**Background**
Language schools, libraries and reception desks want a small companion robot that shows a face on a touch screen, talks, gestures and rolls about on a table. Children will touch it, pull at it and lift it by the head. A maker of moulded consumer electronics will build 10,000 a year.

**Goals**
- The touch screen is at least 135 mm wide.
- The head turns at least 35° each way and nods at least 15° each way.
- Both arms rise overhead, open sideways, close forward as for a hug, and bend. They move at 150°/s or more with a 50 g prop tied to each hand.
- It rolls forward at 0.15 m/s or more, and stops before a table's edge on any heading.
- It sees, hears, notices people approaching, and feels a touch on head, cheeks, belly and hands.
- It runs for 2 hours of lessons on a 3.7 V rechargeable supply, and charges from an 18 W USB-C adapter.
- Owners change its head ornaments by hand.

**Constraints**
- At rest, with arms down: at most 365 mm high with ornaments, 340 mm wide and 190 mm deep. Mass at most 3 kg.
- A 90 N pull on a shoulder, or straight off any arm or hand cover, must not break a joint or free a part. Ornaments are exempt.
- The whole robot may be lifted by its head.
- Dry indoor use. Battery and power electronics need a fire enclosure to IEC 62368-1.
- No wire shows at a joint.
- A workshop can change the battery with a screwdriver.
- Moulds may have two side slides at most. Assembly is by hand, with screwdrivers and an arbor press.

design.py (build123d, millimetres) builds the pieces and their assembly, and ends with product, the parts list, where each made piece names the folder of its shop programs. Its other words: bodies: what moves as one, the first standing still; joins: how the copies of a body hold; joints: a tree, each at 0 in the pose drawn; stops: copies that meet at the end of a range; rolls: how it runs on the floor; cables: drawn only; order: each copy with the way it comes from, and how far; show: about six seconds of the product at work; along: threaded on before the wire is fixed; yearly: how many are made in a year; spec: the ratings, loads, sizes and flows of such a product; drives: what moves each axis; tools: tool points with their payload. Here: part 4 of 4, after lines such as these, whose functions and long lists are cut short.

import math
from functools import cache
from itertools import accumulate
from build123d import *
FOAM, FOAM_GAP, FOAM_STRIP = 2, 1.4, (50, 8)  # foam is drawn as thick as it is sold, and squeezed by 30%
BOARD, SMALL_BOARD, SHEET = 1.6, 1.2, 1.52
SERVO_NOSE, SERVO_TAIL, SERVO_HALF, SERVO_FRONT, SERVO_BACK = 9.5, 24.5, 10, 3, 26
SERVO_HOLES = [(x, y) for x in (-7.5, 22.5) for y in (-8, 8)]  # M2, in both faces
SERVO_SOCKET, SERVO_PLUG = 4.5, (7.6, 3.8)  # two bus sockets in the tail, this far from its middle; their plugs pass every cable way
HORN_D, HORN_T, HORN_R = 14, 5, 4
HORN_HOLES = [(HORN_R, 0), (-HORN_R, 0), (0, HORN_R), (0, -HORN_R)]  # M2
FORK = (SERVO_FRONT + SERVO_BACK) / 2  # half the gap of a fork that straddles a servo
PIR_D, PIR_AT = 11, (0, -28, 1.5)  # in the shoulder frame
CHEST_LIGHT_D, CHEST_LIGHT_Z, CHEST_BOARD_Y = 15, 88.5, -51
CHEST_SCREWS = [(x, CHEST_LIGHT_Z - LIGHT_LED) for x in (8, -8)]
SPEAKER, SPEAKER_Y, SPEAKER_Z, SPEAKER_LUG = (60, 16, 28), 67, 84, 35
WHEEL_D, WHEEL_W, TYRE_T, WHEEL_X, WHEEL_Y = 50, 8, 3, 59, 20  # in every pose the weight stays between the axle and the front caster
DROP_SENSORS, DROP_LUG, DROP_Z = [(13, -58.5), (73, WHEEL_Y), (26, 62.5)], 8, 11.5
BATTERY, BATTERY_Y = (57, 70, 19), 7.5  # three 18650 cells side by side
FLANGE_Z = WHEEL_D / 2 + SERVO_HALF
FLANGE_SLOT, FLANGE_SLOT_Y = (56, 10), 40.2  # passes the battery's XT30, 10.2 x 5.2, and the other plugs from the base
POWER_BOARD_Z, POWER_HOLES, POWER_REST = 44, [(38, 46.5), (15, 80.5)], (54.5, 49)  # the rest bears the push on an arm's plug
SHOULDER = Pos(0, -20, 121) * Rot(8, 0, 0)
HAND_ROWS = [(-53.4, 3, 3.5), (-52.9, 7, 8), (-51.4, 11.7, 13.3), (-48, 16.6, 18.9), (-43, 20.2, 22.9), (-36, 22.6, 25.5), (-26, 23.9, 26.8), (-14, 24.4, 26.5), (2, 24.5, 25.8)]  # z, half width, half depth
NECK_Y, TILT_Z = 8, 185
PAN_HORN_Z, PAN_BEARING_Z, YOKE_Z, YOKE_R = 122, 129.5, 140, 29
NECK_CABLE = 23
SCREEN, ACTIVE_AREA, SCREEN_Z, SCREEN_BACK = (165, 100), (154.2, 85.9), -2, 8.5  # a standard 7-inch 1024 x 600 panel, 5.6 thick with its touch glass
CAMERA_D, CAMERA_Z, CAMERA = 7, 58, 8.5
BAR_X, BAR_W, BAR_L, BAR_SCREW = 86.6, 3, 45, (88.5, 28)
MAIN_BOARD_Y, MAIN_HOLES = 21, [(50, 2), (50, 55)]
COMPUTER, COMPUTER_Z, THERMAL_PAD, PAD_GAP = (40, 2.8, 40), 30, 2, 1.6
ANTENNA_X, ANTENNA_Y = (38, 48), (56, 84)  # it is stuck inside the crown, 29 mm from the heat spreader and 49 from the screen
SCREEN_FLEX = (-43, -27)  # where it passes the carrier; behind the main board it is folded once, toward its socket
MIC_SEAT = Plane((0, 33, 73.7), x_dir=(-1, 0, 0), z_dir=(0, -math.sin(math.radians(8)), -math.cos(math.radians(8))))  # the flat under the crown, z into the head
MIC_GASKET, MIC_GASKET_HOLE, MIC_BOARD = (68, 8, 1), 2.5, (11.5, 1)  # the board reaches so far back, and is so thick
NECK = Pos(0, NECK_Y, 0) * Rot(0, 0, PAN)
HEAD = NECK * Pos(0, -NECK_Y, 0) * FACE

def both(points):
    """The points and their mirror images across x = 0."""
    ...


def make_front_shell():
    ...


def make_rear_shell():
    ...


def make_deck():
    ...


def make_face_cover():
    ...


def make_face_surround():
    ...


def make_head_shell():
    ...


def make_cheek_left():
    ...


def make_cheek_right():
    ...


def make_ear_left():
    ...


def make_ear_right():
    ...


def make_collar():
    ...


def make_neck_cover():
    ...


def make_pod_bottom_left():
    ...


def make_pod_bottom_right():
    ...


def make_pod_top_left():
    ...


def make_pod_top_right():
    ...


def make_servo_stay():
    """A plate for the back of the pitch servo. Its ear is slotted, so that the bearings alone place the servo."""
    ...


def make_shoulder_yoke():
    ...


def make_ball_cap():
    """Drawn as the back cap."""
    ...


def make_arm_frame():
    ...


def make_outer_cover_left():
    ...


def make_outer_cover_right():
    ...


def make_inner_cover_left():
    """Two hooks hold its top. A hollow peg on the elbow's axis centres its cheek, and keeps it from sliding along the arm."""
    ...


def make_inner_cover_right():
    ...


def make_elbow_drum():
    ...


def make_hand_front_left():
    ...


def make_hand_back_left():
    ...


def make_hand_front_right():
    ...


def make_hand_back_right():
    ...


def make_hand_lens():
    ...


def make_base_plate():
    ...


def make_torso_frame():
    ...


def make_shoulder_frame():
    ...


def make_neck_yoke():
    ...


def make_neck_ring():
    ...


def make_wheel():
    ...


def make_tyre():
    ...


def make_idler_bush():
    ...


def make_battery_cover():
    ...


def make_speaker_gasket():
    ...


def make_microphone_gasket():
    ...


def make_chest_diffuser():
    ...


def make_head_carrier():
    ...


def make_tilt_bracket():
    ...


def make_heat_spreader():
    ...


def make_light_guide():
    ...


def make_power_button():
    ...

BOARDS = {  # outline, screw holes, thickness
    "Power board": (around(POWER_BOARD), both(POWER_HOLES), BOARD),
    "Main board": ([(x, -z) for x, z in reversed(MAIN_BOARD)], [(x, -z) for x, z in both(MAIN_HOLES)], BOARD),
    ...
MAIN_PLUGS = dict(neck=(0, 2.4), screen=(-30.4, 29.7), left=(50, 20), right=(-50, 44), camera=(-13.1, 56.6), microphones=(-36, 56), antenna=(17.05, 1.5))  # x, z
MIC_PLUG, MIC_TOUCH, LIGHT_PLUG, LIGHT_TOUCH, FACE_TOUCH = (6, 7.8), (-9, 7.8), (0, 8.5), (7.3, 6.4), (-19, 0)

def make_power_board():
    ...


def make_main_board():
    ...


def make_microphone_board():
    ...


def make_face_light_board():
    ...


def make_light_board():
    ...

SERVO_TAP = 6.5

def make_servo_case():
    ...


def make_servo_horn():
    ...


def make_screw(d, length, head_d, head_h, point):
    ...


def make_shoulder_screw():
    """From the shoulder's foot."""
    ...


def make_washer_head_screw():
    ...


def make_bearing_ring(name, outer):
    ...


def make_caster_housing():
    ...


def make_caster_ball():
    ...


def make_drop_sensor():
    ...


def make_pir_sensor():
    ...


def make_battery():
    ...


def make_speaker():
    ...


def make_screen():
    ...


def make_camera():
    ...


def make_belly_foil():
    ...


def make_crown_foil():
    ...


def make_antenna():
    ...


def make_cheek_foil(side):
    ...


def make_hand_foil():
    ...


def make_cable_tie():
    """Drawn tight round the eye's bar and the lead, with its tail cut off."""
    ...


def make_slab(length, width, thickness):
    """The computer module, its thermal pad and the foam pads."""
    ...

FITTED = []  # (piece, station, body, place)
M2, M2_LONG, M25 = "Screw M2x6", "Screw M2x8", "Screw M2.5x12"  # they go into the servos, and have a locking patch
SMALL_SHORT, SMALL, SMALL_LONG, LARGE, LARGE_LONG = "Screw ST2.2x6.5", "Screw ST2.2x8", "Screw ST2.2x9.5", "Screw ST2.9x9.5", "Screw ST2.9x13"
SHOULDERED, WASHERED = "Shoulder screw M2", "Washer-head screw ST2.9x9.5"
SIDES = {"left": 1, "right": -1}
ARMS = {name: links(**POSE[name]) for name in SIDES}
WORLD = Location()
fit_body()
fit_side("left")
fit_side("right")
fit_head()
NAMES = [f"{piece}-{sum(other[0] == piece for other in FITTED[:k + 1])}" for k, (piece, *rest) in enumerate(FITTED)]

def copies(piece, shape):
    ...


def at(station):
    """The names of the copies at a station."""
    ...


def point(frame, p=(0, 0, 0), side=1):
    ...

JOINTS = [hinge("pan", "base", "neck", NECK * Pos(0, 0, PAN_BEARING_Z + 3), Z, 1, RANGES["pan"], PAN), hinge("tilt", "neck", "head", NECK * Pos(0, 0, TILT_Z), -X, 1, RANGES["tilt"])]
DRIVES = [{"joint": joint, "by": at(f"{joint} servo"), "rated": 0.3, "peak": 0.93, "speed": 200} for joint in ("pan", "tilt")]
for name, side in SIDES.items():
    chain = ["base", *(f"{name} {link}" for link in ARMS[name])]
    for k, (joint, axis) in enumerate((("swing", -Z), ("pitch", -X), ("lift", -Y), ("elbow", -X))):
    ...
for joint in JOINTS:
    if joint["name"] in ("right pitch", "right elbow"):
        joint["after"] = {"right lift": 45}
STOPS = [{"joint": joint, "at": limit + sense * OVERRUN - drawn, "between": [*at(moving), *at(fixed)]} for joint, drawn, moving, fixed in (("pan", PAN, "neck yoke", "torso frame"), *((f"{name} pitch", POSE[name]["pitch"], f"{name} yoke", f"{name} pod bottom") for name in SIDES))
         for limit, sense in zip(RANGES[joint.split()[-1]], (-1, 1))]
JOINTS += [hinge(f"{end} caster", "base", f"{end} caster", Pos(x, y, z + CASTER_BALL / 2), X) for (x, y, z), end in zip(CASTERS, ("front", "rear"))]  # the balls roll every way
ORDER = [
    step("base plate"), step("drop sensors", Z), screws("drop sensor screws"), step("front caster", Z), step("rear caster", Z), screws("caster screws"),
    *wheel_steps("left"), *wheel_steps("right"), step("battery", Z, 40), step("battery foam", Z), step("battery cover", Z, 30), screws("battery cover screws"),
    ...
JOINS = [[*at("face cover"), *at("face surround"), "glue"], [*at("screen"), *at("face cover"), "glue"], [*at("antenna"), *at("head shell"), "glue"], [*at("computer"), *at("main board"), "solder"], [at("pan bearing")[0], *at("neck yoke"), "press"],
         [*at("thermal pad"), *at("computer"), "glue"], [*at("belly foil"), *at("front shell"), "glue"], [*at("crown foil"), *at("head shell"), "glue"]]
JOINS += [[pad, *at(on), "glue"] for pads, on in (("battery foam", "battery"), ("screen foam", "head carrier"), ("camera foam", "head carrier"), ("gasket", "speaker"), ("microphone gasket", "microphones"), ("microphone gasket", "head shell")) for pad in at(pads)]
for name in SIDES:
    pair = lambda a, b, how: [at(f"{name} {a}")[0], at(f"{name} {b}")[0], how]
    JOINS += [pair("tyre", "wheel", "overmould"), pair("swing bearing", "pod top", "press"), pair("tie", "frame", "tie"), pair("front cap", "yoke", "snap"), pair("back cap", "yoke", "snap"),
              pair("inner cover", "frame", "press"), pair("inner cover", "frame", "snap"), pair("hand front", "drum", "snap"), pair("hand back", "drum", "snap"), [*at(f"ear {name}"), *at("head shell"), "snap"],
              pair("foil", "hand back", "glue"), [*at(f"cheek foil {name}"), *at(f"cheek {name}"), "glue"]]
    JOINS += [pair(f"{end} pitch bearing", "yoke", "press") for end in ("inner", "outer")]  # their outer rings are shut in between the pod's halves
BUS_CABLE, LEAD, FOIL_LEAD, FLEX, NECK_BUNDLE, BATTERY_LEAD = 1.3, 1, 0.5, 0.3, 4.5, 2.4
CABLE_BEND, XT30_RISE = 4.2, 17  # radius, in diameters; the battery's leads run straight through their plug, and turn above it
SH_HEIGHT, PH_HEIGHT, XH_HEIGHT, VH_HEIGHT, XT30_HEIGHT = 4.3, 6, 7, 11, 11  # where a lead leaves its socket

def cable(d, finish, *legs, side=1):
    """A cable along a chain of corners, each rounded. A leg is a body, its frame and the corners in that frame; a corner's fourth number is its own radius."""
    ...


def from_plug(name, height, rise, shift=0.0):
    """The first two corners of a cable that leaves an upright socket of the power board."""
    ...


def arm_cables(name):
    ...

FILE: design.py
def body_cables():
    base = lambda *places: ("base", WORLD, *places)
    neck = lambda *places: ("neck", NECK, *places)
    bus, lead = (lambda *legs, d=d: cable(d, "black rubber", *legs) for d in (BUS_CABLE, LEAD))
    slot_y, under_flange, axle_z = FLANGE_SLOT_Y - 1, FLANGE_Z - 3, WHEEL_D / 2
    wheel_x, wheel_y, chest_z = WHEEL_X - FORK, WHEEL_Y - SERVO_TAIL + 2.5, CHEST_SCREWS[0][1]
    pack_y, arch = BATTERY_Y + BATTERY[1] / 2, POWER_BOARD_Z + BOARD + XT30_HEIGHT + XT30_RISE
    drops = []
    for k, (x, y) in enumerate(both(DROP_SENSORS)):
        lane, side, low = 24.4 - 1.2 * k, math.copysign(1, x), under_flange - 0.5 - 1.2 * (k % 2)
        onward = [[(lane, -25, low)], [(lane, 55, low), (side * 66, 50, low), (x, 38, low)], [(lane, 52, low)]][k // 2]  # to the front, round a wheel, to the rear
        plug = from_plug("left_drops" if side > 0 else "right_drops", SH_HEIGHT, 10, 3 * (k // 2 - 1))
        drops.append(lead(base(*plug, (lane, 57, 60), (lane, slot_y, 60), (lane, slot_y, low), *onward, (x, y, low - 2), (x, y, DROP_Z + 5))))
    return [
        *(cable(BATTERY_LEAD, finish, base((x, pack_y, 10), (x, pack_y + 10, 10), (x, pack_y + 10, 25), (x - 4, slot_y, 39), (x - 17, slot_y, 58), (x - 17, slot_y, arch), *from_plug("battery", XT30_HEIGHT, XT30_RISE, pin)[::-1]))
          for finish, x, pin in (("red rubber", -10, 2.5), ("black rubber", -15, -2.5))),
        cable(LEAD, "white rubber", base((10, pack_y, 10), (10, pack_y + 7, 10), (10, slot_y + 2, 36), (7, slot_y - 1, 59.6), *from_plug("thermistor", PH_HEIGHT, 8)[::-1])),
        bus(base(*from_plug("wheels", XH_HEIGHT, 7), (-18, slot_y - 2.5, 59.6), (-23.5, slot_y - 2.5, under_flange), (-23.5, -12, under_flange), *((-wheel_x, y, axle_z + SERVO_SOCKET) for y in (-12, wheel_y)))),
        bus(base(*((side * x, y, z) for side in (1, -1) for x, y, z in ((wheel_x, wheel_y, axle_z - SERVO_SOCKET), (wheel_x, -16, axle_z - SERVO_SOCKET), (38, -17, under_flange - 2.5))[::side]))),
        bus(base(*from_plug("pan", XH_HEIGHT, 8), (12, slot_y - 1, 60.6), (12, slot_y - 1, under_flange), (SERVO_SOCKET, 10, under_flange), (SERVO_SOCKET, -21.2, 80), *((SERVO_SOCKET, y, PAN_HORN_Z - FORK) for y in (-21.2, NECK_Y - SERVO_TAIL + 2.5)))),
        bus(base(*from_plug("tilt", XH_HEIGHT, 13), (7, 39, 76), (6, 38, 112), (4, 32, 124)), neck((3.5, NECK_CABLE, 134), (3.5, NECK_CABLE, 154), (0, 14, 154), (0, SERVO_SOCKET, 154), (0, SERVO_SOCKET, TILT_Z - SERVO_TAIL + 2.5))),
        cable(NECK_BUNDLE, "black fabric", base(*from_plug("head", PH_HEIGHT, 15.5), (1, 39.5, 66.5), (0, 38, 110), (-2, 33, 123)), neck((-2.5, NECK_CABLE + 0.5, 137), (-2.5, NECK_CABLE + 0.5, 170)),
              ("head", HEAD, (0, 77, -26), (0, 75, MAIN_PLUGS["neck"][1]), (0, MAIN_BOARD_Y + BOARD + PH_HEIGHT, MAIN_PLUGS["neck"][1]))),
        lead(base(*from_plug("speaker", PH_HEIGHT, 10), (-38, 56, 65), (-37, 38, 66), (-37, 38, 94), (-62, 33, 94), (-64, 34, 72), (-52, 52, 68), (-44, 52, 76), (-SPEAKER[0] / 2, 52, 76))),
        lead(base(*from_plug("chest", PH_HEIGHT, 8), (-47, 46, 58), (-47, -38, 55), (0, -35, chest_z + LIGHT_PLUG[1] - 8), (0, -35, chest_z + LIGHT_PLUG[1]), (0, CHEST_BOARD_Y + SMALL_BOARD + PH_HEIGHT, chest_z + LIGHT_PLUG[1]))),
        lead(base(*from_plug("pir", SH_HEIGHT, 11), (-44.5, 50, 61), (-44.5, -35, 58), (-8, -34, 90)), ("base", SHOULDER, (-3.5, -17, -10), (-3.5, -17, PIR_AT[2] - SMALL_BOARD / 2))),
        cable(FOIL_LEAD, "black rubber", base((16, -63.8, 67), *((x, CHEST_BOARD_Y - 1.5 - out, chest_z + LIGHT_TOUCH[1]) for x, out in ((20, 4), (17, 0), (LIGHT_TOUCH[0] + 3, 0))))),
        *drops,
    ]


def head_cables():
    wire = lambda d, finish, *places, side=1: cable(d, finish, ("head", HEAD, *((side * x, y, z) for x, y, z in places)))
    top = MAIN_BOARD_Y + BOARD
    (screen_x, screen_z), (camera_x, camera_z), (mic_x, mic_z), (antenna_x, antenna_z) = (MAIN_PLUGS[name] for name in ("screen", "camera", "microphones", "antenna"))
    (flex_x, flex_z), aerial_x = SCREEN_FLEX, sum(ANTENNA_X) / 2
    under_crown = lambda plug, drop: tuple(MIC_SEAT.from_local_coords((*plug, MIC_GASKET[2] + MIC_BOARD[1] + SH_HEIGHT + drop)))
    return [
        wire(FLEX, "#b8741a plastic", (flex_x, SCREEN_BACK - FOAM_GAP, flex_z), (flex_x, 18, flex_z), (flex_x, top + 2.5, -10), (flex_x, top + 2.5, screen_z), (screen_x - 7, top + 1, screen_z), (screen_x - 4, top + 1, screen_z)),
        wire(FLEX, "#b8741a plastic", (0, 6.95, CAMERA_Z + CAMERA / 2), (0, 6.95, 64.75), (0, 14, 64.75), (camera_x, 18, 65.5), (camera_x, top + 1, 65.5), (camera_x, top + 1, camera_z + 4)),
        wire(LEAD, "black rubber", (aerial_x, ANTENNA_Y[1] - 2.2, 48.6), (aerial_x, 93, 32), (aerial_x, 80, -15), (30, top + 2, antenna_z), (antenna_x, top + 2, antenna_z)),
        wire(FOIL_LEAD, "black rubber", (9, 52, 69.6), (9, 50, 60), under_crown(MIC_TOUCH, 7), under_crown(MIC_TOUCH, 0)),
        wire(2 * LEAD, "black rubber", (mic_x, top + SH_HEIGHT, mic_z), (mic_x, 58, mic_z), (mic_x, 84, 22), (8, 84, 22), under_crown(MIC_PLUG, 26), under_crown(MIC_PLUG, 0)),
        *(wire(LEAD, "black rubber", (BAR_SCREW[0], SCREEN_BACK + 5.5, 0), (BAR_SCREW[0], top + 1.5, 0), (78, top + 1.5, MAIN_PLUGS[name][1]), (side * MAIN_PLUGS[name][0] + 3, top + 1.5, MAIN_PLUGS[name][1]), side=side)
          for name, side in SIDES.items()),
        *(wire(FOIL_LEAD, "black rubber", (108.9, 27, side * -18), (98, 45, side * -12), (BAR_SCREW[0], 45, side * FACE_TOUCH[0]), (BAR_SCREW[0], SCREEN_BACK + SMALL_BOARD + SH_HEIGHT, side * FACE_TOUCH[0]), side=side) for side in (1, -1)),
    ]


CABLES = [*body_cables(), *arm_cables("left"), *arm_cables("right"), *head_cables()]

# ================================================================ Pieces
WHITE, BLACK, DARK = "#f4f4f2 plastic", "#0b0b0c plastic", "#2c2d30 plastic"
GLOW = "#19e6f5 plastic"
MADE = {
    ("PC-ABS V0", WHITE): ["Front shell", "Rear shell", "Deck"],  # with the base plate, the outer walls of the fire enclosure; its inner V0 walls, round battery and power board, are still missing
    ("PC-ABS", WHITE): ["Collar", "Head shell", "Cheek left", "Cheek right", "Ball cap", "Arm frame", "Power button",
                        *(f"{piece} {name}" for piece in ("Pod top", "Pod bottom", "Outer cover", "Inner cover", "Hand front", "Hand back") for name in SIDES)],
    ("PC-ABS", BLACK): ["Face surround"],
    ("PC-ABS", "#b4b4b4 plastic"): ["Elbow drum"],
    ("PC-ABS", "#55565a plastic"): ["Neck cover"],
    ("PC-ABS V0", "#d8d8d6 plastic"): ["Base plate"],
    ("PC-ABS V0", DARK): ["Head carrier"],
    ("PA6-GF30 V0", DARK): ["Torso frame"],
    ("PA6-GF30", DARK): ["Shoulder frame", "Neck yoke", "Servo stay"],
    ("PA6-GF30", "#d8d8d6 plastic"): ["Shoulder yoke"],
    ("ABS", "#d8d8d6 plastic"): ["Wheel"],
    ("TPE", "dark grey rubber"): ["Tyre"],
    ("foam", "black rubber"): ["Speaker gasket", "Microphone gasket"],
    ("acetal (POM)", "white plastic"): ["Idler bush"],
    ("silicone", "#3db4f7 plastic"): ["Ear left", "Ear right"],
    ("PC", GLOW): ["Hand lens", "Light guide"],
    ("PC V0", GLOW): ["Chest diffuser"],  # it closes a hole in the fire enclosure
    ("acrylic", "clear"): ["Face cover"],
    ("galvanised steel DX51D", "zinc steel"): ["Tilt bracket", "Battery cover", "Neck ring"],
    ("aluminium 5052-H32", "aluminium"): ["Heat spreader"],
    ("FR4", "green plastic"): list(BOARDS),
}


def tapped(d, pitch, holes):
    return [{"male": False, "d": d, "pitch": pitch, "from": [x, y, z0], "to": [x, y, z1]} for x, y, z0, z1 in holes]


def servo_pieces(kind, unit, grams):
    corners = [(x, y, z, z + sense * SERVO_TAP) for x, y in SERVO_HOLES for z, sense in ((-SERVO_FRONT, -1), (-SERVO_BACK, 1))]
    return {f"{kind} case": {"bought": unit, "finish": "black plastic", "grams": grams - 4, "threads": tapped(2, 0.4, corners) + tapped(2.5, 0.45, [(0, 0, -SERVO_BACK, SERVO_TAP - SERVO_BACK)])},
            f"{kind} horn": {"bought": unit, "finish": "aluminium", "material": "aluminium", "grams": 4, "threads": tapped(2, 0.4, [(x, y, 0, -HORN_T) for x, y in HORN_HOLES])}}


BOUGHT = {
    **servo_pieces("Servo", "bus servo 34 x 20 x 26, 5 V 1.5 A, 288:1, 0.52 N m, with position sensor and driver", 22),
    **servo_pieces("Neck servo", "bus servo 34 x 20 x 26, 5 V 1.8 A, 288:1 metal gears, 0.93 N m, with position sensor and driver", 26),
    **{f"Bearing {size} {ring}": {"bought": f"BEARING {size}"} for size in ("6805", "684") for ring in ("inner", "outer")},
    **{f"Bearing 6702 {ring}": {"bought": "thin-section ball bearing 6702, 15 x 21 x 4", "material": "steel", "finish": "steel", "grams": grams} for ring, grams in (("inner", 1.4), ("outer", 2))},
    "Caster housing": {"bought": "ball caster 12 mm with flange", "material": "acetal (POM)", "finish": "black plastic", "grams": 3},
    "Caster ball": {"bought": "ball caster 12 mm with flange", "material": "steel", "finish": "chrome", "grams": 7},
    "Battery": {"bought": "lithium-ion battery pack 3.7 V 9100 mAh, 3 x 18650, with protection circuit and thermistor", "finish": "blue plastic", "grams": 160},
    "Speaker": {"bought": "box speaker 4 ohm 3 W, 60 x 28 x 16", "finish": "black plastic", "grams": 40},
    "Screen": {"bought": "7-inch IPS display 1024 x 600 with capacitive touch, 5 V 2 W", "material": "glass", "finish": "#120e0e plastic", "grams": 170},
    "Camera": {"bought": "camera module 5 MP, 8.5 x 8.5, on its flex with two indicator LEDs", "finish": "#202228 plastic", "grams": 1},
    "Computer module": {"bought": "eight-core computer module 3 GB, 32 GB, Wi-Fi and Bluetooth, 3.8 V 3 W", "finish": "steel", "grams": 11},
    "Thermal pad": {"bought": "self-adhesive thermal pad 30 x 30 x 2", "material": "silicone", "finish": "grey rubber", "grams": 4},
    **{piece: {"bought": f"self-adhesive foam tape 8 x 2, {length} long", "material": "foam", "finish": "black rubber", "grams": 0.1} for piece, length in (("Foam strip", FOAM_STRIP[0]), ("Foam pad", FOAM_STRIP[1]))},
    "Cable tie": {"bought": "cable tie 2.5 x 100", "material": "PA6", "finish": "white plastic", "grams": 0.1},
    "Antenna": {"bought": "self-adhesive flex antenna 2.4 and 5 GHz, 35 x 10, with coaxial lead and U.FL plug", "finish": "black plastic", "grams": 0.2},
    **{piece: {"bought": f"self-adhesive copper foil {size} with lead and plug", "material": "copper", "finish": "copper", "grams": 0.5}
       for piece, size in (("Belly foil", "40 x 20"), ("Crown foil", "40 x 20"), ("Cheek foil left", "40 x 20"), ("Cheek foil right", "40 x 20"), ("Hand foil", "20 x 12"))},
    "PIR sensor": {"bought": "PIR sensor module 3.3 V with 11 mm dome", "finish": "#ececec plastic", "grams": 2},
    "Drop sensor": {"bought": "infrared reflex sensor module 3.3 V", "finish": "black plastic", "grams": 1},
    **{screw: {"bought": "ISO7045 " + screw.removeprefix("Screw ")} for screw in (M2, M2_LONG, M25)},
    SHOULDERED: {"bought": "shoulder screw M2 x 4, shoulder 3 x 3, cross recess", "material": "stainless steel", "finish": "steel", "grams": 0.4, "threads": [{"male": True, "d": 2, "pitch": 0.4, "from": [0, 0, 0], "to": [0, 0, -4]}]},
    WASHERED: {"bought": "tapping screw with collar DIN 968 ST2.9 x 9.5", "material": "steel", "finish": "zinc steel", "grams": 0.8, "threads": [{"male": True, "d": 2.9, "pitch": -1.1, "from": [0, 0, 0], "to": [0, 0, -9.5]}]},
    **{screw: {"bought": "TAPPING " + screw.removeprefix("Screw ST")} for screw in (SMALL_SHORT, SMALL, SMALL_LONG, LARGE, LARGE_LONG)},
}

if __name__ == "__main__":
    assembly = Compound(children=[
        *copies("Base plate", make_base_plate()),  # Base plate
        *copies("Caster housing", make_caster_housing()),  # Caster housing
        *copies("Caster ball", make_caster_ball()),  # Caster ball
        *copies("Drop sensor", make_drop_sensor()),  # Drop sensor
        *copies("Battery", make_battery()),  # Battery
        *copies("Foam strip", make_slab(*FOAM_STRIP, FOAM)),  # Foam strip
        *copies("Battery cover", make_battery_cover()),  # Battery cover
        *copies("Torso frame", make_torso_frame()),  # Torso frame
        *copies("Neck servo case", make_servo_case()),  # Neck servo case
        *copies("Neck servo horn", make_servo_horn()),  # Neck servo horn
        *copies("Power board", make_power_board()),  # Power board
        *copies("Shoulder frame", make_shoulder_frame()),  # Shoulder frame
        *copies("Front shell", make_front_shell()),  # Front shell
        *copies("Belly foil", make_belly_foil()),  # Belly foil
        *copies("Chest diffuser", make_chest_diffuser()),  # Chest diffuser
        *copies("Light board", make_light_board()),  # Light board
        *copies("Rear shell", make_rear_shell()),  # Rear shell
        *copies("Speaker", make_speaker()),  # Speaker
        *copies("Speaker gasket", make_speaker_gasket()),  # Speaker gasket
        *copies("Deck", make_deck()),  # Deck
        *copies("PIR sensor", make_pir_sensor()),  # PIR sensor
        *copies("Servo case", make_servo_case()),  # Servo case
        *copies("Servo horn", make_servo_horn()),  # Servo horn
        *copies("Wheel", make_wheel()),  # Wheel
        *copies("Tyre", make_tyre()),  # Tyre
        *copies("Pod bottom left", make_pod_bottom_left()),  # Pod bottom left
        *copies("Pod top left", make_pod_top_left()),  # Pod top left
        *copies("Bearing 684 inner", make_bearing_ring("684", False)),  # Bearing 684 inner
        *copies("Bearing 684 outer", make_bearing_ring("684", True)),  # Bearing 684 outer
        *copies("Bearing 6702 inner", make_bearing_ring("6702", False)),  # Bearing 6702 inner
        *copies("Bearing 6702 outer", make_bearing_ring("6702", True)),  # Bearing 6702 outer
        *copies("Shoulder yoke", make_shoulder_yoke()),  # Shoulder yoke
        *copies("Servo stay", make_servo_stay()),  # Servo stay
        *copies("Cable tie", make_cable_tie()),  # Cable tie
        *copies("Ball cap", make_ball_cap()),  # Ball cap
        *copies("Idler bush", make_idler_bush()),  # Idler bush
        *copies("Arm frame", make_arm_frame()),  # Arm frame
        *copies("Outer cover left", make_outer_cover_left()),  # Outer cover left
        *copies("Inner cover left", make_inner_cover_left()),  # Inner cover left
        *copies("Elbow drum", make_elbow_drum()),  # Elbow drum
        *copies("Hand front left", make_hand_front_left()),  # Hand front left
        *copies("Hand back left", make_hand_back_left()),  # Hand back left
        *copies("Hand foil", make_hand_foil()),  # Hand foil
        *copies("Hand lens", make_hand_lens()),  # Hand lens
        *copies("Pod bottom right", make_pod_bottom_right()),  # Pod bottom right
        *copies("Pod top right", make_pod_top_right()),  # Pod top right
        *copies("Outer cover right", make_outer_cover_right()),  # Outer cover right
        *copies("Inner cover right", make_inner_cover_right()),  # Inner cover right
        *copies("Hand front right", make_hand_front_right()),  # Hand front right
        *copies("Hand back right", make_hand_back_right()),  # Hand back right
        *copies("Bearing 6805 inner", make_bearing_ring("6805", False)),  # Bearing 6805 inner
        *copies("Bearing 6805 outer", make_bearing_ring("6805", True)),  # Bearing 6805 outer
        *copies("Neck yoke", make_neck_yoke()),  # Neck yoke
        *copies("Neck ring", make_neck_ring()),  # Neck ring
        *copies("Collar", make_collar()),  # Collar
        *copies("Neck cover", make_neck_cover()),  # Neck cover
        *copies("Tilt bracket", make_tilt_bracket()),  # Tilt bracket
        *copies("Face surround", make_face_surround()),  # Face surround
        *copies("Face cover", make_face_cover()),  # Face cover
        *copies("Screen", make_screen()),  # Screen
        *copies("Camera", make_camera()),  # Camera
        *copies("Head carrier", make_head_carrier()),  # Head carrier
        *copies("Power button", make_power_button()),  # Power button
        *copies("Cheek left", make_cheek_left()),  # Cheek left
        *copies("Cheek right", make_cheek_right()),  # Cheek right
        *copies("Head shell", make_head_shell()),  # Head shell
        *copies("Ear left", make_ear_left()),  # Ear left
        *copies("Ear right", make_ear_right()),  # Ear right
        *copies("Crown foil", make_crown_foil()),  # Crown foil
        *copies("Cheek foil left", make_cheek_foil(1)),  # Cheek foil left
        *copies("Cheek foil right", make_cheek_foil(-1)),  # Cheek foil right
        *copies("Microphone gasket", make_microphone_gasket()),  # Microphone gasket
        *copies("Microphone board", make_microphone_board()),  # Microphone board
        *copies("Light guide", make_light_guide()),  # Light guide
        *copies("Face light board", make_face_light_board()),  # Face light board
        *copies("Foam pad", make_slab(FOAM_STRIP[1], FOAM_STRIP[1], FOAM)),  # Foam pad
        *copies("Antenna", make_antenna()),  # Antenna
        *copies("Main board", make_main_board()),  # Main board
        *copies("Computer module", make_slab(COMPUTER[0], COMPUTER[2], COMPUTER[1])),  # Computer module
        *copies("Thermal pad", make_slab(30, 30, THERMAL_PAD)),  # Thermal pad
        *copies("Heat spreader", make_heat_spreader()),  # Heat spreader
        *copies("Screw ST2.2x8", make_screw(2.2, 8, 4.2, 1.8, (0.9, 1.8))),  # Screw ST2.2x8
        *copies("Screw ST2.2x6.5", make_screw(2.2, 6.5, 4.2, 1.8, (0.9, 1.8))),  # Screw ST2.2x6.5
        *copies("Screw ST2.9x9.5", make_screw(2.9, 9.5, 5.5, 2.4, (1.15, 2.3))),  # Screw ST2.9x9.5
        *copies("Screw ST2.9x13", make_screw(2.9, 13, 5.5, 2.4, (1.15, 2.3))),  # Screw ST2.9x13
        *copies("Screw M2x8", make_screw(2, 8, 4, 1.6, (0.25, 0.25))),  # Screw M2x8
        *copies("Screw M2x6", make_screw(2, 6, 4, 1.6, (0.25, 0.25))),  # Screw M2x6
        *copies("Screw M2.5x12", make_screw(2.5, 12, 5, 2.1, (0.3, 0.3))),  # Screw M2.5x12
        *copies("Screw ST2.2x9.5", make_screw(2.2, 9.5, 4.2, 1.8, (0.9, 1.8))),  # Screw ST2.2x9.5
        *copies("Shoulder screw M2", make_shoulder_screw()),  # Shoulder screw M2
        *copies("Washer-head screw ST2.9x9.5", make_washer_head_screw()),  # Washer-head screw ST2.9x9.5
    ])

product = {
    "name": "Air screen-faced companion robot",
    "yearly": 10000,
    "pieces": {piece: {"folder": piece.lower().replace(" ", "_"), "material": material, "finish": finish} for (material, finish), pieces in MADE.items() for piece in pieces} | BOUGHT,
    "bodies": {body: [name for name, entry in zip(NAMES, FITTED) if entry[2] == body] for body in dict.fromkeys(entry[2] for entry in FITTED)},
    "joins": JOINS,
    "joints": JOINTS,
    "stops": STOPS,
    "drives": DRIVES,
    "tools": [{"on": at(f"{name} hand front")[0], "at": point(ARMS[name]["fore"], (0, 0, HAND_ROWS[0][0]), side), "payload_kg": 0.05} for name, side in SIDES.items()],
    "rolls": {"along": [0, -1, 0], "wheels": [*([f"{name} wheel", *at(f"{name} tyre")] for name in SIDES), ["front caster", at("front caster")[1]]]},
    "cables": CABLES,
    "order": ORDER,
    "show": [
        {"move": {"roll": 65, "tilt": 12, "right lift": 30, "right elbow": 55}, "seconds": 1.3},
        {"move": {"pan": -33, "right lift": 12, "right elbow": 10, "left pitch": 95, "left elbow": -55}, "seconds": 1.1},
        {"move": {"pan": 27, "tilt": 0, "right pitch": -70, "left swing": 40, "right swing": 35, "left lift": 30, "right lift": 55}, "seconds": 1.3},
        {"light": True, "seconds": 0.5},
        {"move": {"pan": 0, "tilt": -14, "left swing": 0, "right swing": 0, "left lift": 10, "right lift": 30}, "seconds": 1},
        {"move": {"roll": 0, "tilt": 0, "left pitch": 0, "left lift": 0, "left elbow": 0, "right pitch": 0, "right lift": 0, "right elbow": 0}, "seconds": 1.3},
    ],
    "spec": {"grams": 2560, "volts": 3.7, "watts": 18},
}
